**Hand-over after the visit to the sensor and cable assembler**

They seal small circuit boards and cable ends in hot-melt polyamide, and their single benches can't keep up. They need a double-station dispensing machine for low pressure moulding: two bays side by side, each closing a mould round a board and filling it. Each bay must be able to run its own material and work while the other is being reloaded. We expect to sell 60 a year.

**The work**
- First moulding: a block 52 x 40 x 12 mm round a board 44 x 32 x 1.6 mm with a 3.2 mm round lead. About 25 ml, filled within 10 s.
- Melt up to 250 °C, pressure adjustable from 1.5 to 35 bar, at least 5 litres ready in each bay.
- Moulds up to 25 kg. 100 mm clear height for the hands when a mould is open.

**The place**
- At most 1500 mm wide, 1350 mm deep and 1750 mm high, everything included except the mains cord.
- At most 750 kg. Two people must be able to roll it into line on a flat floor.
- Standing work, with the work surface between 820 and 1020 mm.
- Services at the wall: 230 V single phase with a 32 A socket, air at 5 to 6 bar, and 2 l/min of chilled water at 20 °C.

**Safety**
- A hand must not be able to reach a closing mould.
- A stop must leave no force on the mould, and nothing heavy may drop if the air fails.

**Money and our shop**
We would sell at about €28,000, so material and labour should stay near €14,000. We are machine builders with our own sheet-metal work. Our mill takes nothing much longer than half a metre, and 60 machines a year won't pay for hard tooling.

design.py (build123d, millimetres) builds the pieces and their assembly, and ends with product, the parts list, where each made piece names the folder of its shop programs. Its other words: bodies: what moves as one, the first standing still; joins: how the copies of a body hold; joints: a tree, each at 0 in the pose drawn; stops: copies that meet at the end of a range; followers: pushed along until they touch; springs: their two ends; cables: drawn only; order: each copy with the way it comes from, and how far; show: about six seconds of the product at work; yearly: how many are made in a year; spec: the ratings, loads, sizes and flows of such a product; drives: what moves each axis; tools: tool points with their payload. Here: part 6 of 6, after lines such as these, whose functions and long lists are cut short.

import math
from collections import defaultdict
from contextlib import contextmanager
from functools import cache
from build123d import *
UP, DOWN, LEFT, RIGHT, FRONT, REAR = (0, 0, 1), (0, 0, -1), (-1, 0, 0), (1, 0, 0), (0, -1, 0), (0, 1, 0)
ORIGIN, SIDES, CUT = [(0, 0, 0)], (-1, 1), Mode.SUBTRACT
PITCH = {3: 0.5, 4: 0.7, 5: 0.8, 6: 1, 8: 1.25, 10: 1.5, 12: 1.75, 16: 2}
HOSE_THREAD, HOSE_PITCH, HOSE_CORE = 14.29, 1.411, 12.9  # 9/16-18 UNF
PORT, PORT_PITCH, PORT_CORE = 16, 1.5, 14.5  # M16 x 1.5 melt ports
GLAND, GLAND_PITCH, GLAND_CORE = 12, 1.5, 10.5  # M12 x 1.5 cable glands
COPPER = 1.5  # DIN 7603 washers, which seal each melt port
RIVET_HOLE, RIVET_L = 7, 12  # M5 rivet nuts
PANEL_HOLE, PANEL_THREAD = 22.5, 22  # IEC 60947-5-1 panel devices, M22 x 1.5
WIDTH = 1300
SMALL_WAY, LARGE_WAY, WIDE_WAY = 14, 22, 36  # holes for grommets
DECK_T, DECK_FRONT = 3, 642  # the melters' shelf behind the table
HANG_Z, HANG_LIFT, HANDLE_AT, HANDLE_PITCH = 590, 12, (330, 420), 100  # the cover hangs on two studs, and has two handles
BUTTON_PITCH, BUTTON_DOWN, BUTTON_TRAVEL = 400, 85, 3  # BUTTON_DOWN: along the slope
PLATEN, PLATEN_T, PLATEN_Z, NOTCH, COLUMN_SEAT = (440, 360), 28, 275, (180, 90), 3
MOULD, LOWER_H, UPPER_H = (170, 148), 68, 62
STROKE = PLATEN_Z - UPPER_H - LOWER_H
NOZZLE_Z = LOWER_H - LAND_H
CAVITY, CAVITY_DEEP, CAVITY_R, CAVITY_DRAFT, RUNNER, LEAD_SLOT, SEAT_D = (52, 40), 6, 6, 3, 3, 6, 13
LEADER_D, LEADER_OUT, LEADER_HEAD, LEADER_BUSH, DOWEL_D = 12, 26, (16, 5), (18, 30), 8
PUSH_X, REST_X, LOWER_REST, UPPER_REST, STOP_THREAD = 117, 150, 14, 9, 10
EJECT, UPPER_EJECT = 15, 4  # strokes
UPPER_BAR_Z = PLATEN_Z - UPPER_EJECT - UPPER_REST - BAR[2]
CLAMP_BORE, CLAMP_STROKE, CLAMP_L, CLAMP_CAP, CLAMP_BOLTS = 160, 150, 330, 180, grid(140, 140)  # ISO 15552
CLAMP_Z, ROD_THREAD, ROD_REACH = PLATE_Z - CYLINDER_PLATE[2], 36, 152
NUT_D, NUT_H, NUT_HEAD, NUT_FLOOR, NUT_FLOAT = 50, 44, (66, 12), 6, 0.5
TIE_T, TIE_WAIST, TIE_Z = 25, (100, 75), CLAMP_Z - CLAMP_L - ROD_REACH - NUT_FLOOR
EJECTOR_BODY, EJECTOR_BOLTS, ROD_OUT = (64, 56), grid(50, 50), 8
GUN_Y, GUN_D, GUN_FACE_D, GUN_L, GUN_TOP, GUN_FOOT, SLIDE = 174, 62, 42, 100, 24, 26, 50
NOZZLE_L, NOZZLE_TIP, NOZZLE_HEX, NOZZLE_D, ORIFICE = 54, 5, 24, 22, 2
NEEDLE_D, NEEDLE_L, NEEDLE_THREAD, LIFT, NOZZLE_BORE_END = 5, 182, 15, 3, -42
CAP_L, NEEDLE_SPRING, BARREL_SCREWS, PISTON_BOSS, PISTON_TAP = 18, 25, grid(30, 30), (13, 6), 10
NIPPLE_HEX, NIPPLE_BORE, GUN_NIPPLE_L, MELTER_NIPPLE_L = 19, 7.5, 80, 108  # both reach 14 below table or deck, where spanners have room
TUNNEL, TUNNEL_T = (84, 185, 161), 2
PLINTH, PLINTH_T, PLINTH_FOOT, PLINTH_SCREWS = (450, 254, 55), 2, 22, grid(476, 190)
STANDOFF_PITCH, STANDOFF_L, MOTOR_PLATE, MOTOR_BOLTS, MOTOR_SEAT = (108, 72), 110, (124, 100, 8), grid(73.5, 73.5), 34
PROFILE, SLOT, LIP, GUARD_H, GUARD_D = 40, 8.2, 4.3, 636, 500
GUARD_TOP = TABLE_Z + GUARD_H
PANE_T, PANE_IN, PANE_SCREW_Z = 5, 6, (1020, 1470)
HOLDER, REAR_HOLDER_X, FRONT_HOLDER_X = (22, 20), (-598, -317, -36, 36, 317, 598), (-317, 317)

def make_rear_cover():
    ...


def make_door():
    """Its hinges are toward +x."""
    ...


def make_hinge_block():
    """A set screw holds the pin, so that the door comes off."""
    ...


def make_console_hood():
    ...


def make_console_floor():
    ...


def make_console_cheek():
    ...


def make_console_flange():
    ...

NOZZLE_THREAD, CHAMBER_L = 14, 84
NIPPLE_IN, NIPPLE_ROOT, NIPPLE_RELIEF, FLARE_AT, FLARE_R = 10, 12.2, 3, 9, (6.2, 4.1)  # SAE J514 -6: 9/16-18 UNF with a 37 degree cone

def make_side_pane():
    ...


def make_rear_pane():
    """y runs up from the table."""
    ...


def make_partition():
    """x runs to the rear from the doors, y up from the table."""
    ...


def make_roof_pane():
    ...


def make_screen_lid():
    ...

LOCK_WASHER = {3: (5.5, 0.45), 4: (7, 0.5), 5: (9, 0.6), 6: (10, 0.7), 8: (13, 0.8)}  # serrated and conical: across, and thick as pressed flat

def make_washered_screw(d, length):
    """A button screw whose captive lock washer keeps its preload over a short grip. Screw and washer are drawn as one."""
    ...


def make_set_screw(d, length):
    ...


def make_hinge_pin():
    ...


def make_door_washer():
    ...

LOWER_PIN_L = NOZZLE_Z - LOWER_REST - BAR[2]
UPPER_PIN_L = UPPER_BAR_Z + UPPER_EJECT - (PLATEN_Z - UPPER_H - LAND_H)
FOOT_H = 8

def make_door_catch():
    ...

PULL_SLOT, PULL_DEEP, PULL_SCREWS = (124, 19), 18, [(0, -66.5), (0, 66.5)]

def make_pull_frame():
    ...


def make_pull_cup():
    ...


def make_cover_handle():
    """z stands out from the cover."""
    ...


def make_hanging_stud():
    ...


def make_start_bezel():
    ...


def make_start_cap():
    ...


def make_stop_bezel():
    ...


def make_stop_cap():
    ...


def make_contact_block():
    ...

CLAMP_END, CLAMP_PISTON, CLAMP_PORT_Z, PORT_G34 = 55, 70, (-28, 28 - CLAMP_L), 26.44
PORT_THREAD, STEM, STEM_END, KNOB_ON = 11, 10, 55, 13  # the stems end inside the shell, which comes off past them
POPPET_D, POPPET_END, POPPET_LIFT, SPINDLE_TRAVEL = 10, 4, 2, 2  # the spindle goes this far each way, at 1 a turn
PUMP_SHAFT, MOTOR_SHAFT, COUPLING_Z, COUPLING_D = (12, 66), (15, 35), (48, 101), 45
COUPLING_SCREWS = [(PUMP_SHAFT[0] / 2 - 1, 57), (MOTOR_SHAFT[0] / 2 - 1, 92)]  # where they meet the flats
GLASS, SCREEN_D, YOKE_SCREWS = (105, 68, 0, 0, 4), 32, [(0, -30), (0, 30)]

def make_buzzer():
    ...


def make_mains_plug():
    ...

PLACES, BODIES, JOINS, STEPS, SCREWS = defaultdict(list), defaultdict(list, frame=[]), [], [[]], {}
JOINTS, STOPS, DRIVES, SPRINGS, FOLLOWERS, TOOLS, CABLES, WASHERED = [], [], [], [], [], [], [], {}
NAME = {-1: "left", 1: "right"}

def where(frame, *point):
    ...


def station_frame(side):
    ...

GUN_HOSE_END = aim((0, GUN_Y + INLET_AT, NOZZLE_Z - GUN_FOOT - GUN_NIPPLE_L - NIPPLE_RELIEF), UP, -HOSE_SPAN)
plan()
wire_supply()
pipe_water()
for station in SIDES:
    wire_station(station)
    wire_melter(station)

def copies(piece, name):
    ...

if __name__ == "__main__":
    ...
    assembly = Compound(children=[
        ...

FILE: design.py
        *copies(make_buzzer(), "Buzzer"),  # Buzzer
        *copies(make_washered_screw(6, 12), "Button screw M6x12 with lock washer"),  # Button screw M6x12 with lock washer
        *copies(make_screen_lid(), "Screen lid"),  # Screen lid
        *copies(make_partition(), "Partition"),  # Partition
        *copies(make_roof_pane(), "Roof pane"),  # Roof pane
        *copies(make_side_pane(), "Side pane"),  # Side pane
        *copies(make_rear_pane(), "Rear pane"),  # Rear pane
        *copies(make_console_flange(), "Console flange"),  # Console flange
        *copies(make_console_hood(), "Console hood"),  # Console hood
        *copies(make_console_floor(), "Console floor"),  # Console floor
        *copies(make_console_cheek(), "Console cheek"),  # Console cheek
        *copies(make_start_bezel(), "Start bezel"),  # Start bezel
        *copies(make_start_cap(), "Start cap"),  # Start cap
        *copies(make_contact_block(), "Contact block"),  # Contact block
        *copies(make_stop_bezel(), "Stop bezel"),  # Stop bezel
        *copies(make_stop_cap(), "Stop cap"),  # Stop cap
        *copies(make_door_catch(), "Door catch"),  # Door catch
        *copies(make_door_washer(), "Door washer"),  # Door washer
        *copies(make_door(), "Door"),  # Door
        *copies(make_hinge_block(), "Hinge block"),  # Hinge block
        *copies(make_pull_frame(), "Pull frame"),  # Pull frame
        *copies(make_pull_cup(), "Pull cup"),  # Pull cup
        *copies(make_hinge_pin(), "Hinge pin"),  # Hinge pin
        *copies(make_set_screw(4, 4), "Set screw M4x4"),  # Set screw M4x4
        *copies(make_hanging_stud(), "Hanging stud"),  # Hanging stud
        *copies(make_rear_cover(), "Rear cover"),  # Rear cover
        *copies(make_cover_handle(), "Cover handle"),  # Cover handle
        *copies(make_mains_plug(), "Mains plug"),  # Mains plug
    ])

WHITE, BLUE, BLACK, STEEL, ALU, STAINLESS = "#f0f0f0 paint", "#1c78c8 paint", "black paint", "mild steel S235", "aluminium 6061-T6", "stainless steel 304"


def made(material, finish, *names, **more):
    return {name: {"folder": name.lower().replace(" ", "_"), "material": material, "finish": finish, **more} for name in names}


def thread(male, d, start, end, pitch=None):
    """Its ends are points, or heights on the piece's z axis."""
    ends = [list(v) if isinstance(v, tuple) else [0, 0, v] for v in (start, end)]
    return {"male": male, "d": d, "pitch": pitch or PITCH[d], "from": ends[0], "to": ends[1]}


def bought(name, finish, material, grams=None, *threads):
    return {"bought": name, "finish": finish, "material": material, **({"grams": grams} if grams else {}), **({"threads": list(threads)} if threads else {})}


def nipple_threads(length):
    start = length + NIPPLE_RELIEF
    return [thread(True, HOSE_THREAD, *ends, HOSE_PITCH) for ends in ((COPPER - NIPPLE_RELIEF, -NIPPLE_IN), (start, start + FLARE_AT))]


M22, M16_FINE = lambda male, a, b: thread(male, PANEL_THREAD, a, b, 1.5), lambda male, a, b: thread(male, PORT, a, b, PORT_PITCH)
CLAMP_UNIT, EJECTOR_UNIT, SLIDE_UNIT = "air cylinder ISO 15552, 160 x 150, cushioned", "compact air cylinder 50 x 20 with speed controls", "side-mounting block air cylinder 40 x 60 with speed controls"
MOTOR_UNIT, PUMP_UNIT = "gear motor 230 V 120 W, 25:1", "hot melt gear pump 6 ml a turn, 250 C"
VALVE_UNIT, SHORT_SENSOR = "hot melt pressure valve cartridge 1.5 to 35 bar, M16 x 1.5", "short screw-in Pt100 sensor M6"
START_UNIT, STOP_UNIT = "mushroom push button 22 mm, spring return", "emergency stop button 22 mm, latching, twist to release"
GREY, DARK, BRIGHT = "#b4b8bc plastic", "#303234 plastic", "chrome"

product = {
    "name": "Double-station low pressure moulding machine",
    "yearly": 60,
    "pieces": {
        **made(STEEL, WHITE, "Front post", "Rear post", "Sill", "Header", "Top rail", "Cross rail", "Rear rail", "Lower side rail", "Upper side rail", "Mullion", "Stub",
               "Crush tube", "Corner pad", "Deck", "Hinge block", "Curtain post"),
        **made("steel DC01", WHITE, "Floor", "Side panel", "Rear wall", "Rear cover", "Door", "Console hood", "Console floor", "Console cheek", "Console flange"),
        **made("galvanised steel DX51D", "zinc steel", "Backplate", "Drip tray"),
        **made(STEEL, "#8e9092 nickel", "Left table", "Right table"),
        **made(STEEL, "nickel", "Platen", "Yoke", "Ejector bar", "Retainer"),
        **made(STEEL, "zinc steel", "Tie plate", "Cylinder plate", "Spacer"),
        **made("steel C45", "nickel", "Sleeve"),
        **made("steel C45", "blackened steel", "Keeper ring"),
        **made("steel C45", "blackened steel", "Rod nut", threads=[thread(False, ROD_THREAD, 0, NUT_H, 2)]),
        **made("hardened shaft steel", BRIGHT, "Column", "Push rod", "Guide rod"),
        **made("aluminium 7075-T6", "aluminium", "Left lower mould", "Right lower mould", "Left upper mould", "Right upper mould"),
        **made("spring steel", "blackened steel", "Ejector spring"),
        **made(STAINLESS, "stainless steel", "Needle spring", "Tunnel", "Tunnel wall", "Tunnel back", "Junction box", "Junction lid", "Melter top", "Tank lid", "Motor cover", "Cover spacer",
               "Screen box", "Screen lid", "Motor plate"),
        **made("steel C45", "nickel", "Gun body", threads=[M16_FINE(False, 0, NOZZLE_THREAD + 3)]),
        **made("brass C360", "nickel", "Nozzle", threads=[M16_FINE(True, 3 - COPPER, NOZZLE_THREAD)]),
        **made("PTFE", "#7a5230 plastic", "Nozzle tip"),
        **made("brass C360", "brass", "Gun nipple", threads=nipple_threads(GUN_NIPPLE_L)),
        **made("brass C360", "brass", "Melter nipple", threads=nipple_threads(MELTER_NIPPLE_L)),
        **made("stainless steel 420", "steel", "Needle", threads=[thread(True, 5, NEEDLE_L - NEEDLE_THREAD, NEEDLE_L)]),
        **made("brass C360", "brass", "Piston", threads=[thread(False, 5, 0, PISTON_TAP)]),
        **made(ALU, "aluminium", "Needle barrel", "Barrel cap", "Gun head", "Carriage", "Rod support", "Curtain foot", "Melter post", "Manifold"),
        # ceramic stands for silicone-bonded mica laminate
        **{name: bought(f"{name.lower()}, milled to drawing from silicone-bonded mica laminate, 500 C", "#b4ac98 plastic", "ceramic", grams)
           for name, grams in (("Gun insulator", 45), ("Head insulator", 18), ("Heat break", 53), ("Rim insulator", 220))},
        **made("aluminium A356", "aluminium", "Tank"),
        **made("PC", BLUE, "Front shell", "Rear shell"),
        **made("steel DC01", BLACK, "Plinth"),
        **made("PA12", "#77797c plastic", "Panel case"),
        **made("PET", "#d2d4d2 plastic", "Panel overlay"),
        **made("FR4", "green", "Melter board"),
        **made("aluminium 6063-T6", "#e4e5e7 aluminium", "Guard post", "Guard rail", "Guard side rail", "Centre post"),
        **made("PC", "clear", "Side pane", "Rear pane", "Roof pane", "Partition"),
        **made("acrylic", "clear", "Sign hanger"),
        **made("aluminium 5052-H32", "aluminium", "Sign"),
        **SCREWS,
        **{piece: bought(f"button head socket screw M{d} x {length}, 10.9, with captive serrated lock washer", "blackened steel", "steel", None, thread(True, d, 0, LOCK_WASHER[d][1] - length))
           for piece, (d, length) in WASHERED.items()},
        "Tapping screw": {"bought": "TAPPING 2.9x9.5"},
        "Hinge pin": {"bought": "ISO2338 6x40"},
        "Mould dowel": {"bought": "ISO2338 8x24"},
        "Hold pin": {"bought": "ISO2338 4x12"},
        "Nest pin": bought("stepped locating pin, 4 with a tip of 2, hardened and ground", "steel", "tool steel"),
        "Leader pin": bought(f"hardened leader pin with head, {LEADER_D} x {UPPER_H + LEADER_OUT}", "steel", "tool steel"),
        "Door washer": {"bought": "NYLON M6"},
        "Washer": {"bought": "ISO7089 M6"},
        "Nut M6": {"bought": "ISO4032 M6"},
        "Nut M5": {"bought": "ISO4032 M5"},
        "Nut M4": {"bought": "ISO4032 M4"},
        "Nut M3": {"bought": "ISO4032 M3"},
        "Clinch nut": {"bought": "CLINCH M3", "finish": "stainless steel", "material": "hardened stainless steel A286"},  # the kind made for 304 sheet
        "Rivet nut": bought("knurled flush rivet nut M5", "zinc steel", "steel", None, thread(False, 5, -5, -RIVET_L)),
        "Foot nut": {"bought": "ISO4035 M16"},
        "Fuse nut": {"bought": "ISO4035 M12x1"},
        "Earth stud": {"bought": "STUD M6x20"},
        "Piston ring": bought("O-ring 28.5 x 2, FKM", "black rubber", "rubber FKM"),
        "Port ring": bought("O-ring 16 x 2, FFKM", "black rubber", "rubber FKM"),  # FKM stands for FFKM, 260 C
        "Port washer": bought("copper washer DIN 7603, 16 x 20 x 1.5", "copper", "copper"),
        "Hose washer": bought("copper washer for 9/16 inch, 14.5 x 19 x 1.5", "copper", "copper"),
        "Shoulder screw": bought("shoulder screw ISO 7379, 8 x 25, M6", "blackened steel", "steel", None, thread(True, 6, UPPER_BAR_Z - PLATEN_Z, UPPER_BAR_Z - PLATEN_Z - 11)),
        "Toothed washer": bought("toothed lock washer DIN 6797, M6", "zinc steel", "spring steel"),
        "Wide washer": bought("wide washer ISO 7093, 6.4 x 18", "zinc steel", "steel"),
        "Small grommet": bought(f"grommet for a {SMALL_WAY} mm hole", "black rubber", "rubber EPDM"),
        "Large grommet": bought(f"grommet for a {LARGE_WAY} mm hole", "black rubber", "rubber EPDM"),
        "Tunnel grommet": bought(f"grommet for a {SMALL_WAY} mm hole in {TUNNEL_T} mm, silicone", "black rubber", "silicone"),
        "Lead gland": bought("brass cable gland M12 x 1.5 with PTFE cord clamp, 200 C", "nickel", "brass", None, thread(True, GLAND, 0, -7, GLAND_PITCH)),
        "Gland nut": bought("gland nut M12 x 1.5", "nickel", "brass", None, thread(False, GLAND, 0, 3, GLAND_PITCH)),
        "Cover handle": bought(f"bow handle {HANDLE_PITCH}, M5", "black plastic", "PA6-GF30", None, *[thread(False, 5, (s * HANDLE_PITCH / 2, 0, 0), (s * HANDLE_PITCH / 2, 0, 12)) for s in SIDES]),
        "Hanging stud": bought("keyhole shoulder stud M5, head 10", "zinc steel", "steel", None, thread(True, 5, 0, -12)),
        "Manifold springs": bought("two nested disc springs DIN 2093, 18 x 8.2 x 1, for 300 C", "stainless steel", "stainless steel"),
        "Barrel springs": bought("three nested disc springs DIN 2093, 8 x 4.2 x 0.4", "blackened steel", "spring steel"),
        "Deck grommet": bought(f"grommet for a {WIDE_WAY} mm hole in {DECK_T} mm", "black rubber", "rubber EPDM"),
        "Plinth grommet": bought(f"grommet for a {WIDE_WAY} mm hole in {PLINTH_T} mm", "black rubber", "rubber EPDM"),
        "Table grommet": bought(f"ribbed push-in sleeve grommet for a {LARGE_WAY} mm hole", "black rubber", "rubber EPDM"),
        "Disc spring": bought("disc spring DIN 2093, 12.5 x 6.2, for 300 C", "stainless steel", "stainless steel"),
        "Jam nut": bought("piston rod nut M36 x 2", "zinc steel", "steel", None, thread(False, ROD_THREAD, 0, 18, 2)),
        "Panel nut": bought("panel nut M22 x 1.5", "nickel", "brass", None, M22(False, 0, 5)),
        "Leader bush": bought("hardened guide bush 12 x 18 x 30", "steel", "steel"),
        "Column bush": bought("self-lubricating wrapped bronze plain bearing 25 x 28 x 30", "bronze", "bronze"),
        "Guide bush": bought("self-lubricating wrapped bronze plain bearing 12 x 14 x 20", "bronze", "bronze"),
        "Wiper": bought("rod wiper 25 x 31 x 4, NBR in a steel case", "steel", "rubber NBR"),
        "Stem seal": bought("spring-energised rod seal 5 x 11 x 6, filled PTFE", DARK, "PTFE"),
        **{f"{half} {kind} pin": bought(f"ejector pin ISO 6751, 4 x {long:g}", "steel", "tool steel")
           for half, full in (("Lower", LOWER_PIN_L), ("Upper", UPPER_PIN_L)) for kind, long in (("ejector", full - CAVITY_DEEP), ("return", full))},
        "Lower stop pin": bought(f"screw-in stop pin 16 x {LOWER_REST}, M8", "steel", "steel", None, thread(True, 8, 0, -STOP_THREAD)),
        "Upper stop pin": bought(f"screw-in stop pin 16 x {UPPER_REST}, M8", "steel", "steel", None, thread(True, 8, 0, -STOP_THREAD)),
        "Foot": bought("levelling foot M16", "zinc steel", "steel", None, thread(True, 16, FOOT_H, 70)),
        "Castor": bought("ball castor 45, 600 kg", "zinc steel", "steel"),
        "Castor ball": bought("ball castor 45, 600 kg", BRIGHT, "steel"),
        "Door catch": bought("magnetic door catch 40 N with two-channel safety contact, 24 V", GREY, "ABS", 45),
        "Pull frame": bought("flush door pull 40 x 150", BRIGHT, "zinc", None, *[thread(False, 3, (x, y, 0), (x, y, 8)) for x, y in PULL_SCREWS]),
        "Pull cup": bought("undercut back cup for the flush door pull", "black plastic", "ABS", 25),
        "Start bezel": bought(START_UNIT, "#eeeeee plastic", "PA6", 30, M22(True, -14, 0)),
        "Start cap": bought(START_UNIT, "#1f9478 plastic", "PA6", 10),
        "Stop bezel": bought(STOP_UNIT, "#eeeeee plastic", "PA6", 25, M22(True, -14, 0)),
        "Stop cap": bought(STOP_UNIT, "#a8323c plastic", "PA6", 10),
        "Contact block": bought("two-channel contact block 24 V 3 A with fixing ring", DARK, "PA6", 40, M22(False, 0, 15)),
        "Clamp cylinder": bought(CLAMP_UNIT, "aluminium", "aluminium", 12500, *[thread(False, 16, (x, y, 0), (x, y, -28)) for x, y in CLAMP_BOLTS],
                                 *[thread(False, PORT_G34, (0, CLAMP_CAP / 2, z), (0, CLAMP_CAP / 2 - 18, z), 1.814) for z in CLAMP_PORT_Z]),
        "Clamp piston": bought(CLAMP_UNIT, BRIGHT, "steel", 5200, thread(True, ROD_THREAD, -CLAMP_L - 80, -CLAMP_L - ROD_REACH, 2)),
        "Check valve": bought("pilot check valve with speed control and manual release G3/4", "nickel", "brass", 220, thread(True, PORT_G34, 0, -14, 1.814)),
        "Speed control": bought("banjo speed control G3/4 for 12 mm tube", "nickel", "brass", 180, thread(True, PORT_G34, 0, -14, 1.814)),
        "Slot switch": bought("reed switch 24 V with clip for a 4 mm slot", DARK, "PA6", 3),
        "Cold plate": bought("water-cooled cold plate 170 x 56 x 12 with fittings for 8 mm tube", "aluminium", "aluminium", 340),
        "Water port": bought("bulkhead water coupling M22 x 1.5 for 8 mm tube", "nickel", "brass", None, M22(True, 0, -16)),
        "Reed switch": bought("reed switch 24 V with tie rod clip", DARK, "PA6", 25),
        "Ejector cylinder": bought(EJECTOR_UNIT, "aluminium", "aluminium", 380),
        "Ejector piston": bought(EJECTOR_UNIT, BRIGHT, "steel", 160, thread(False, 10, EJECTOR_BODY[1] + ROD_OUT, EJECTOR_BODY[1] + ROD_OUT - 17)),
        "Slide cylinder": bought(SLIDE_UNIT, "aluminium", "aluminium", 400),
        "Slide piston": bought(SLIDE_UNIT, BRIGHT, "steel", 160, thread(False, 8, -ROD_OUT, 14 - ROD_OUT)),
        "Gun heater": bought("cartridge heater 6.5 x 40, 230 V 120 W", "stainless steel", "stainless steel", 8),
        "Gun sensor": bought(SHORT_SENSOR, "stainless steel", "stainless steel", None, thread(True, 6, 0, -8)),
        "Manifold sensor": bought(SHORT_SENSOR, "stainless steel", "stainless steel", None, thread(True, 6, 0, -8)),
        "Tank heater": bought("cartridge heater 12.5 x 130, 230 V 600 W", "stainless steel", "stainless steel", 80),
        "Manifold heater": bought("cartridge heater 10 x 100, 230 V 350 W", "stainless steel", "stainless steel", 40),
        "Tank sensor": bought("screw-in Pt100 sensor M6", "stainless steel", "stainless steel", None, thread(True, 6, 0, -10)),
        "Cutout": bought("thermal cut-out 270 C, 230 V 16 A, M6 stud", "#e8e4d8 plastic", "ceramic", 12, thread(True, 6, 0, -8)),
        "Air fitting": bought("push-in fitting M5 for 4 mm tube, FKM seal", "nickel", "brass", None, thread(True, 5, 0, -5)),
        "Hose end": bought("end of heated hose DN8, 230 V 130 W with Pt100, 20 degree elbow, swivel nut 9/16-18 UNF with 37 degree seat", "#404040 paint", "stainless steel", 300, thread(False, HOSE_THREAD, 0, FLARE_AT, HOSE_PITCH)),
        "Pilot valve": bought("3/2 solenoid valve 24 V 1 W", "#dcdee0 plastic", "aluminium", 25),
        "Regulator": bought("miniature air regulator with square gauge", "#e6e0e0 plastic", "PA6", 110, M22(True, 0, -12)),
        "Fuse holder": bought("panel fuse holder with 2 A fuse", "black plastic", "bakelite", 12, thread(True, 12, 0, -30, 1)),
        "Terminal block": bought("ceramic terminal block, 8 ways, 230 V 10 A", "#e8e4d8 plastic", "ceramic", 35),
        "Light curtain": bought("safety light curtain bar 160 mm, 24 V 3 W", "#3a3a3a paint", "aluminium", 160),
        "Tank jacket": bought("glass wool insulating jacket, 14 mm", "#c8c8c0 plastic", "felt", 300),
        "Strainer": bought("tank strainer, 60 mesh", "stainless steel", "stainless steel"),
        "Port plug": bought("screw plug DIN 908 M16 x 1.5", "steel", "steel", None, M16_FINE(True, COPPER, -PORT_THREAD)),
        "Pressure valve": bought(VALVE_UNIT, "stainless steel", "stainless steel", 85, M16_FINE(True, COPPER, -PORT_THREAD), thread(False, 10, 12, 28 - SPINDLE_TRAVEL, 1)),
        "Valve poppet": bought(VALVE_UNIT, "steel", "stainless steel", 50),
        "Valve spindle": bought(VALVE_UNIT, "bronze", "bronze", 25, thread(True, 10, 16, 28, 1)),
        "Pressure sensor": bought("melt pressure transducer 0 to 50 bar, 300 C, 24 V, 4 to 20 mA, M16 x 1.5", "stainless steel", "stainless steel", 110, M16_FINE(True, COPPER, -PORT_THREAD)),
        "Melt filter": bought("hot melt filter cartridge, 100 mesh, M16 x 1.5", "stainless steel", "stainless steel", 100, M16_FINE(True, COPPER, -PORT_THREAD)),
        "Valve knob": bought("push-on knob 30 with spring clip and chrome shell, for a 10 mm hexagon", BRIGHT, "bakelite"),
        "Filter cap": bought("push-on knob 44 with spring clip, for a 10 mm hexagon", "black plastic", "bakelite"),
        "Pump": bought(PUMP_UNIT, "steel", "tool steel", 1400),
        "Pump shaft": bought(PUMP_UNIT, "steel", "tool steel", 90),
        "Coupling": bought("Oldham coupling 45 with bronze disc, 12 to 15, 30 N m", "stainless steel", "stainless steel", 480, *[thread(False, 5, (x, 0, z), (COUPLING_D / 2, 0, z)) for x, z in COUPLING_SCREWS]),
        "Gearmotor": bought(MOTOR_UNIT, "#8c9094 paint", "aluminium", 4500, *[thread(False, 6, (x, y, 0), (x, y, 16)) for x, y in MOTOR_BOLTS]),
        "Motor shaft": bought(MOTOR_UNIT, "steel", "steel", 180),
        "Standoff": bought(f"hexagon standoff M6 x {STANDOFF_L}", "stainless steel", "stainless steel", None, thread(True, 6, 0, -10), thread(False, 6, STANDOFF_L, STANDOFF_L - 15)),
        "Fixed leaf": bought("weld-on hinge 120 x 40", "stainless steel", STAINLESS),
        "Moving leaf": bought("weld-on hinge 120 x 40", "stainless steel", STAINLESS),
        "Lid knob": bought("star knob 54, M6", "black plastic", "bakelite", 45, thread(False, 6, 0, 14)),
        "Hose socket": bought("hose socket with plug, 7 poles, 230 V 10 A", DARK, "PA6", 45, M22(True, 0, -14)),
        "Slot nut": bought("slot nut M6 for 8 mm slot", "zinc steel", "steel", None, thread(False, 6, -0.8, -LIP - 4.5)),
        "Gusset": bought("die-cast profile bracket 40 x 40", "aluminium", "aluminium"),
        "Pane holder": bought("clip-in pane holder for 8 mm slot, M5", "#9a9c9e plastic", "PA6-GF30", None, thread(False, 5, (0, PROFILE / 2 - PANE_T, HOLDER[1] / 2), (0, PROFILE / 2 - PANE_T - 12, HOLDER[1] / 2))),
        "Post cap": bought("profile end cap 40 x 40 with ribbed peg", "#4a4a4a plastic", "PA6"),
        "Screen": bought("touch screen 4.3 inch, 24 V 6 W", "#6e7072 plastic", "ABS", 260, *[thread(False, 4, (x, y, -SCREEN_D), (x, y, 9 - SCREEN_D)) for x, y in YOKE_SCREWS]),
        "Screen yoke": bought("mounting yoke for the touch screen", "zinc steel", "steel"),
        "Screen glass": bought("touch screen 4.3 inch, 24 V 6 W", "#f8f8f8 plastic", "glass", 20),
        "Buzzer": {**bought("panel buzzer 22 mm, 24 V", BRIGHT, "ABS", 25, M22(True, 0, -36)), "inside": "#404040 plastic"},
        "DIN rail": bought("DIN rail 35 x 7.5 x 1000", "zinc steel", "steel"),
        "Terminal strip": bought("clip-on terminal strip, 26 ways with earth terminals, 32 A", GREY, "PA6", 350),
        "Breaker bank": bought("clip-on RCD 40 A 30 mA with circuit breakers of 25 A and 4 A", "#e6e6e6 plastic", "PA6", 700),
        "Fuse bank": bought("ten clip-on fuse holders 230 V with fuses 10 x 38: two of 8 A, two of 4 A, six of 2 A", "#e6e6e6 plastic", "PA6", 600),
        "Contactor": bought("clip-on contactor 32 A, coil 24 V", DARK, "PA6", 450),
        "Power supply": bought("clip-on power supply 230 V to 24 V 120 W", "aluminium", "aluminium", 600),
        "PLC": bought("clip-on PLC 24 V 12 W, 24 inputs, 2 analogue inputs, 24 transistor outputs, RS-485", "#55595e plastic", "ABS", 650),
        "Safety relay": bought("clip-on safety relay 24 V, stop button, two-hand, door, light curtain and valve feedback inputs", "#e8c020 plastic", "PA6", 320),
        "Heat relay": bought("clip-on solid state relay with heat sink, 230 V 15 A", DARK, "aluminium", 350),
        "Motor controller": bought("clip-on motor speed controller 230 V 200 W", "#d8d8d0 plastic", "ABS", 500),
        "Valve bank": bought("bank of six 5/3 solenoid valves in two supply zones, exhaust centre, 24 V 3 W each, with silencers", "#c4c8cc plastic", "aluminium", 2400),
        "Safety valve": bought("monitored two-channel safety exhaust valve G1/2, category 4, 24 V 4 W", "#c4c8cc plastic", "aluminium", 1300),
        "Air unit": bought("filter regulator with gauge, shut-off valve and pressure switch, G3/8", "#c4c8cc plastic", "aluminium", 520),
        "Fan": bought("fan 120 x 38, 24 V 5 W", "black plastic", "PBT-GF30", 250),
        "Main switch": bought("main switch handle, lockable", "#c0281e plastic", "PA6", 60, M22(True, 0, -14)),
        "Switch block": bought("main switch block 230 V 32 A, two poles", GREY, "PA6", 160, M22(False, 0, 15)),
        "Mains plug": bought("mains plug IEC 60309, 230 V 32 A", "#2a5cb0 plastic", "PA6", 260),
        "Cord gland": bought("cable gland M22 x 1.5 with cord clamp", "black plastic", "PA6", None, M22(True, 0, -12)),
    },
    "bodies": dict(BODIES),
    "joins": JOINS,
    "joints": JOINTS,
    "stops": STOPS,
    "followers": FOLLOWERS,
    "springs": SPRINGS,
    "drives": DRIVES,
    "tools": TOOLS,
    # 230 V, 32 A: plug, 3 x 4 mm2 cord, main switch, RCD, 25 A breaker, contactor, fuse bank, all linked in 4 mm2. For each melter, each on its own fuse: tank (1200 W, 5.2 A; 8 A) and
    #   manifold (350 W; 2 A), each by heat relay and cut-out; hose (130 W; 2 A) by heat relay; gun (240 W; 2 A) by heat relay, socket, the fuse in its junction box and cut-out;
    #   pump motor (120 W, 1.2 A, 3 A starting; 4 A) by its speed controller. The 4 A breaker feeds the 24 V supply. 19.6 A in all.
    #   The gear has finger-safe terminals, and stands between backplate, drip tray and the screwed rear cover.
    # Earth: the cord's core to the stud on the frame's rear wall, on to the backplate's stud and the terminal strip; from there a wire each to rear cover,
    #   tables and manifolds, and a core in the leads of motors and guns; each junction box has its stud, each gun its screw.
    # 24 V, 5 A: power supply. PLC 0.5 A, screen and buzzer 0.3 A (conduit and data lead), safety relays and contactor coil 0.5 A, curtains 0.5 A, three fans 0.6 A
    #   (terminal strip), valve bank 0.8 A (multicore from the PLC's outputs), safety valves 0.35 A (from the safety relays), pilot valves 0.1 A,
    #   melter boards 0.3 A (with RS-485 from the PLC), pressure sensors 0.05 A. 4 A in all.
    # Inputs: two switches on each of the six cylinders, the air pressure switch and both melt pressure sensors to the PLC; the screen shows the melt pressure that the knob sets.
    #   The PLC lifts a needle only with the clamp shut and the gun docked, and moves a clamp only with gun and ejector back.
    #   Pt100 of tank, manifold, hose and gun to the melter board, whose four outputs switch the heat relays and which frees the pump once all four are hot.
    # Safety, two channels each: both start buttons, stop button and light curtain to the station's safety relay; both door contacts to both relays.
    #   Each relay feeds its station's safety valve, whose spools it monitors, and the PLC outputs of that station's valves and pump. Either the safety valve or the 5/3 valve
    #   alone exhausts the closing side, so that a stop leaves none of the air's force on the mould, though about 0.8 kN of weight still rests on a shut one;
    #   the check valve holds the platen up, and has a release for service.
    #   The relays are chained: either stop button also drops the contactor, as does the PLC if a zone passes 265 C. Pumps and heat stop, and the needles spring shut.
    # Air, 6 bar: air unit, safety valves, valve bank; 12 mm tubes to the clamps with a 4 mm pilot to each check valve, 6 mm to ejectors and gun slides;
    #   regulator, pilot valve and 4 mm tube to each needle.
    # Water, 2 l/min at 20 C from the works' chiller: 8 mm hose through the cold plates, 250 W a station.
    # Melt: strainer, suction gallery, pump, filter, pressure sensor, hose, gun; the pressure valve spills from ahead of the filter back to the suction gallery.
    "cables": CABLES,
    "order": STEPS[0],
    "show": [
        {"move": {f"{n} start {k}": BUTTON_TRAVEL for n in NAME.values() for k in "AB"}, "seconds": 0.2},
        {"move": {"left clamp": -STROKE}, "seconds": 1.4},
        {"move": {"left gun": SLIDE, "right clamp": -STROKE, "left start A": 0, "left start B": 0}, "seconds": 1.4},
        {"move": {"left needle": LIFT, "right gun": SLIDE, "right start A": 0, "right start B": 0}, "seconds": 0.5},
        {"move": {"right needle": LIFT, "left pump": 300, "right pump": 300}, "seconds": 1, "steady": True},
        {"move": {f"{n} needle": 0 for n in NAME.values()}, "seconds": 0.1},
        {"move": {f"{n} gun": 0 for n in NAME.values()}, "seconds": 0.5},
        {"move": {f"{n} clamp": 0 for n in NAME.values()}, "seconds": 1.4},
        {"move": {f"{n} ejector": EJECT for n in NAME.values()}, "seconds": 0.4},
    ],
    "spec": {
        "size": [WIDTH, None, GUARD_TOP + 4], "grams": 600000, "volts": 230, "watts": 4400,
        "hot": {f"{heater}-{k + 1}": 250 for heater in ("Gun heater", "Tank heater", "Manifold heater") for k in range(len(PLACES[heater]))},
        "mates": [["Gun body-1", "9/16-18 UNF"], ["Manifold-1", "9/16-18 UNF"]],
        "loads": [{"in": "Gun body-1", "bar": 35}, {"in": "Manifold-1", "bar": 35}, {"in": "Needle barrel-1", "bar": 6},
                  {"on": "Tie plate-1", "newtons": 12000, "way": list(DOWN), "at": where(station_frame(-1), 0, 0, TIE_Z)}],
        "work": [{"drive": "left clamp", "by": "fluid", "out": "left clamp", "travel": STROKE, "newtons": 10000, "rated": 12060}],
        "flows": [{"of": "hot melt", "bar": 35, "in": where(station_frame(-1) * GUN_HOSE_END, 0, 0, FLARE_AT),
                   "out": where(station_frame(-1), 0, GUN_Y - NOZZLE_L + 1, NOZZLE_Z), "open": {"left needle": LIFT}, "shut": {"left needle": 0}, "bore": 1}],
    },
}
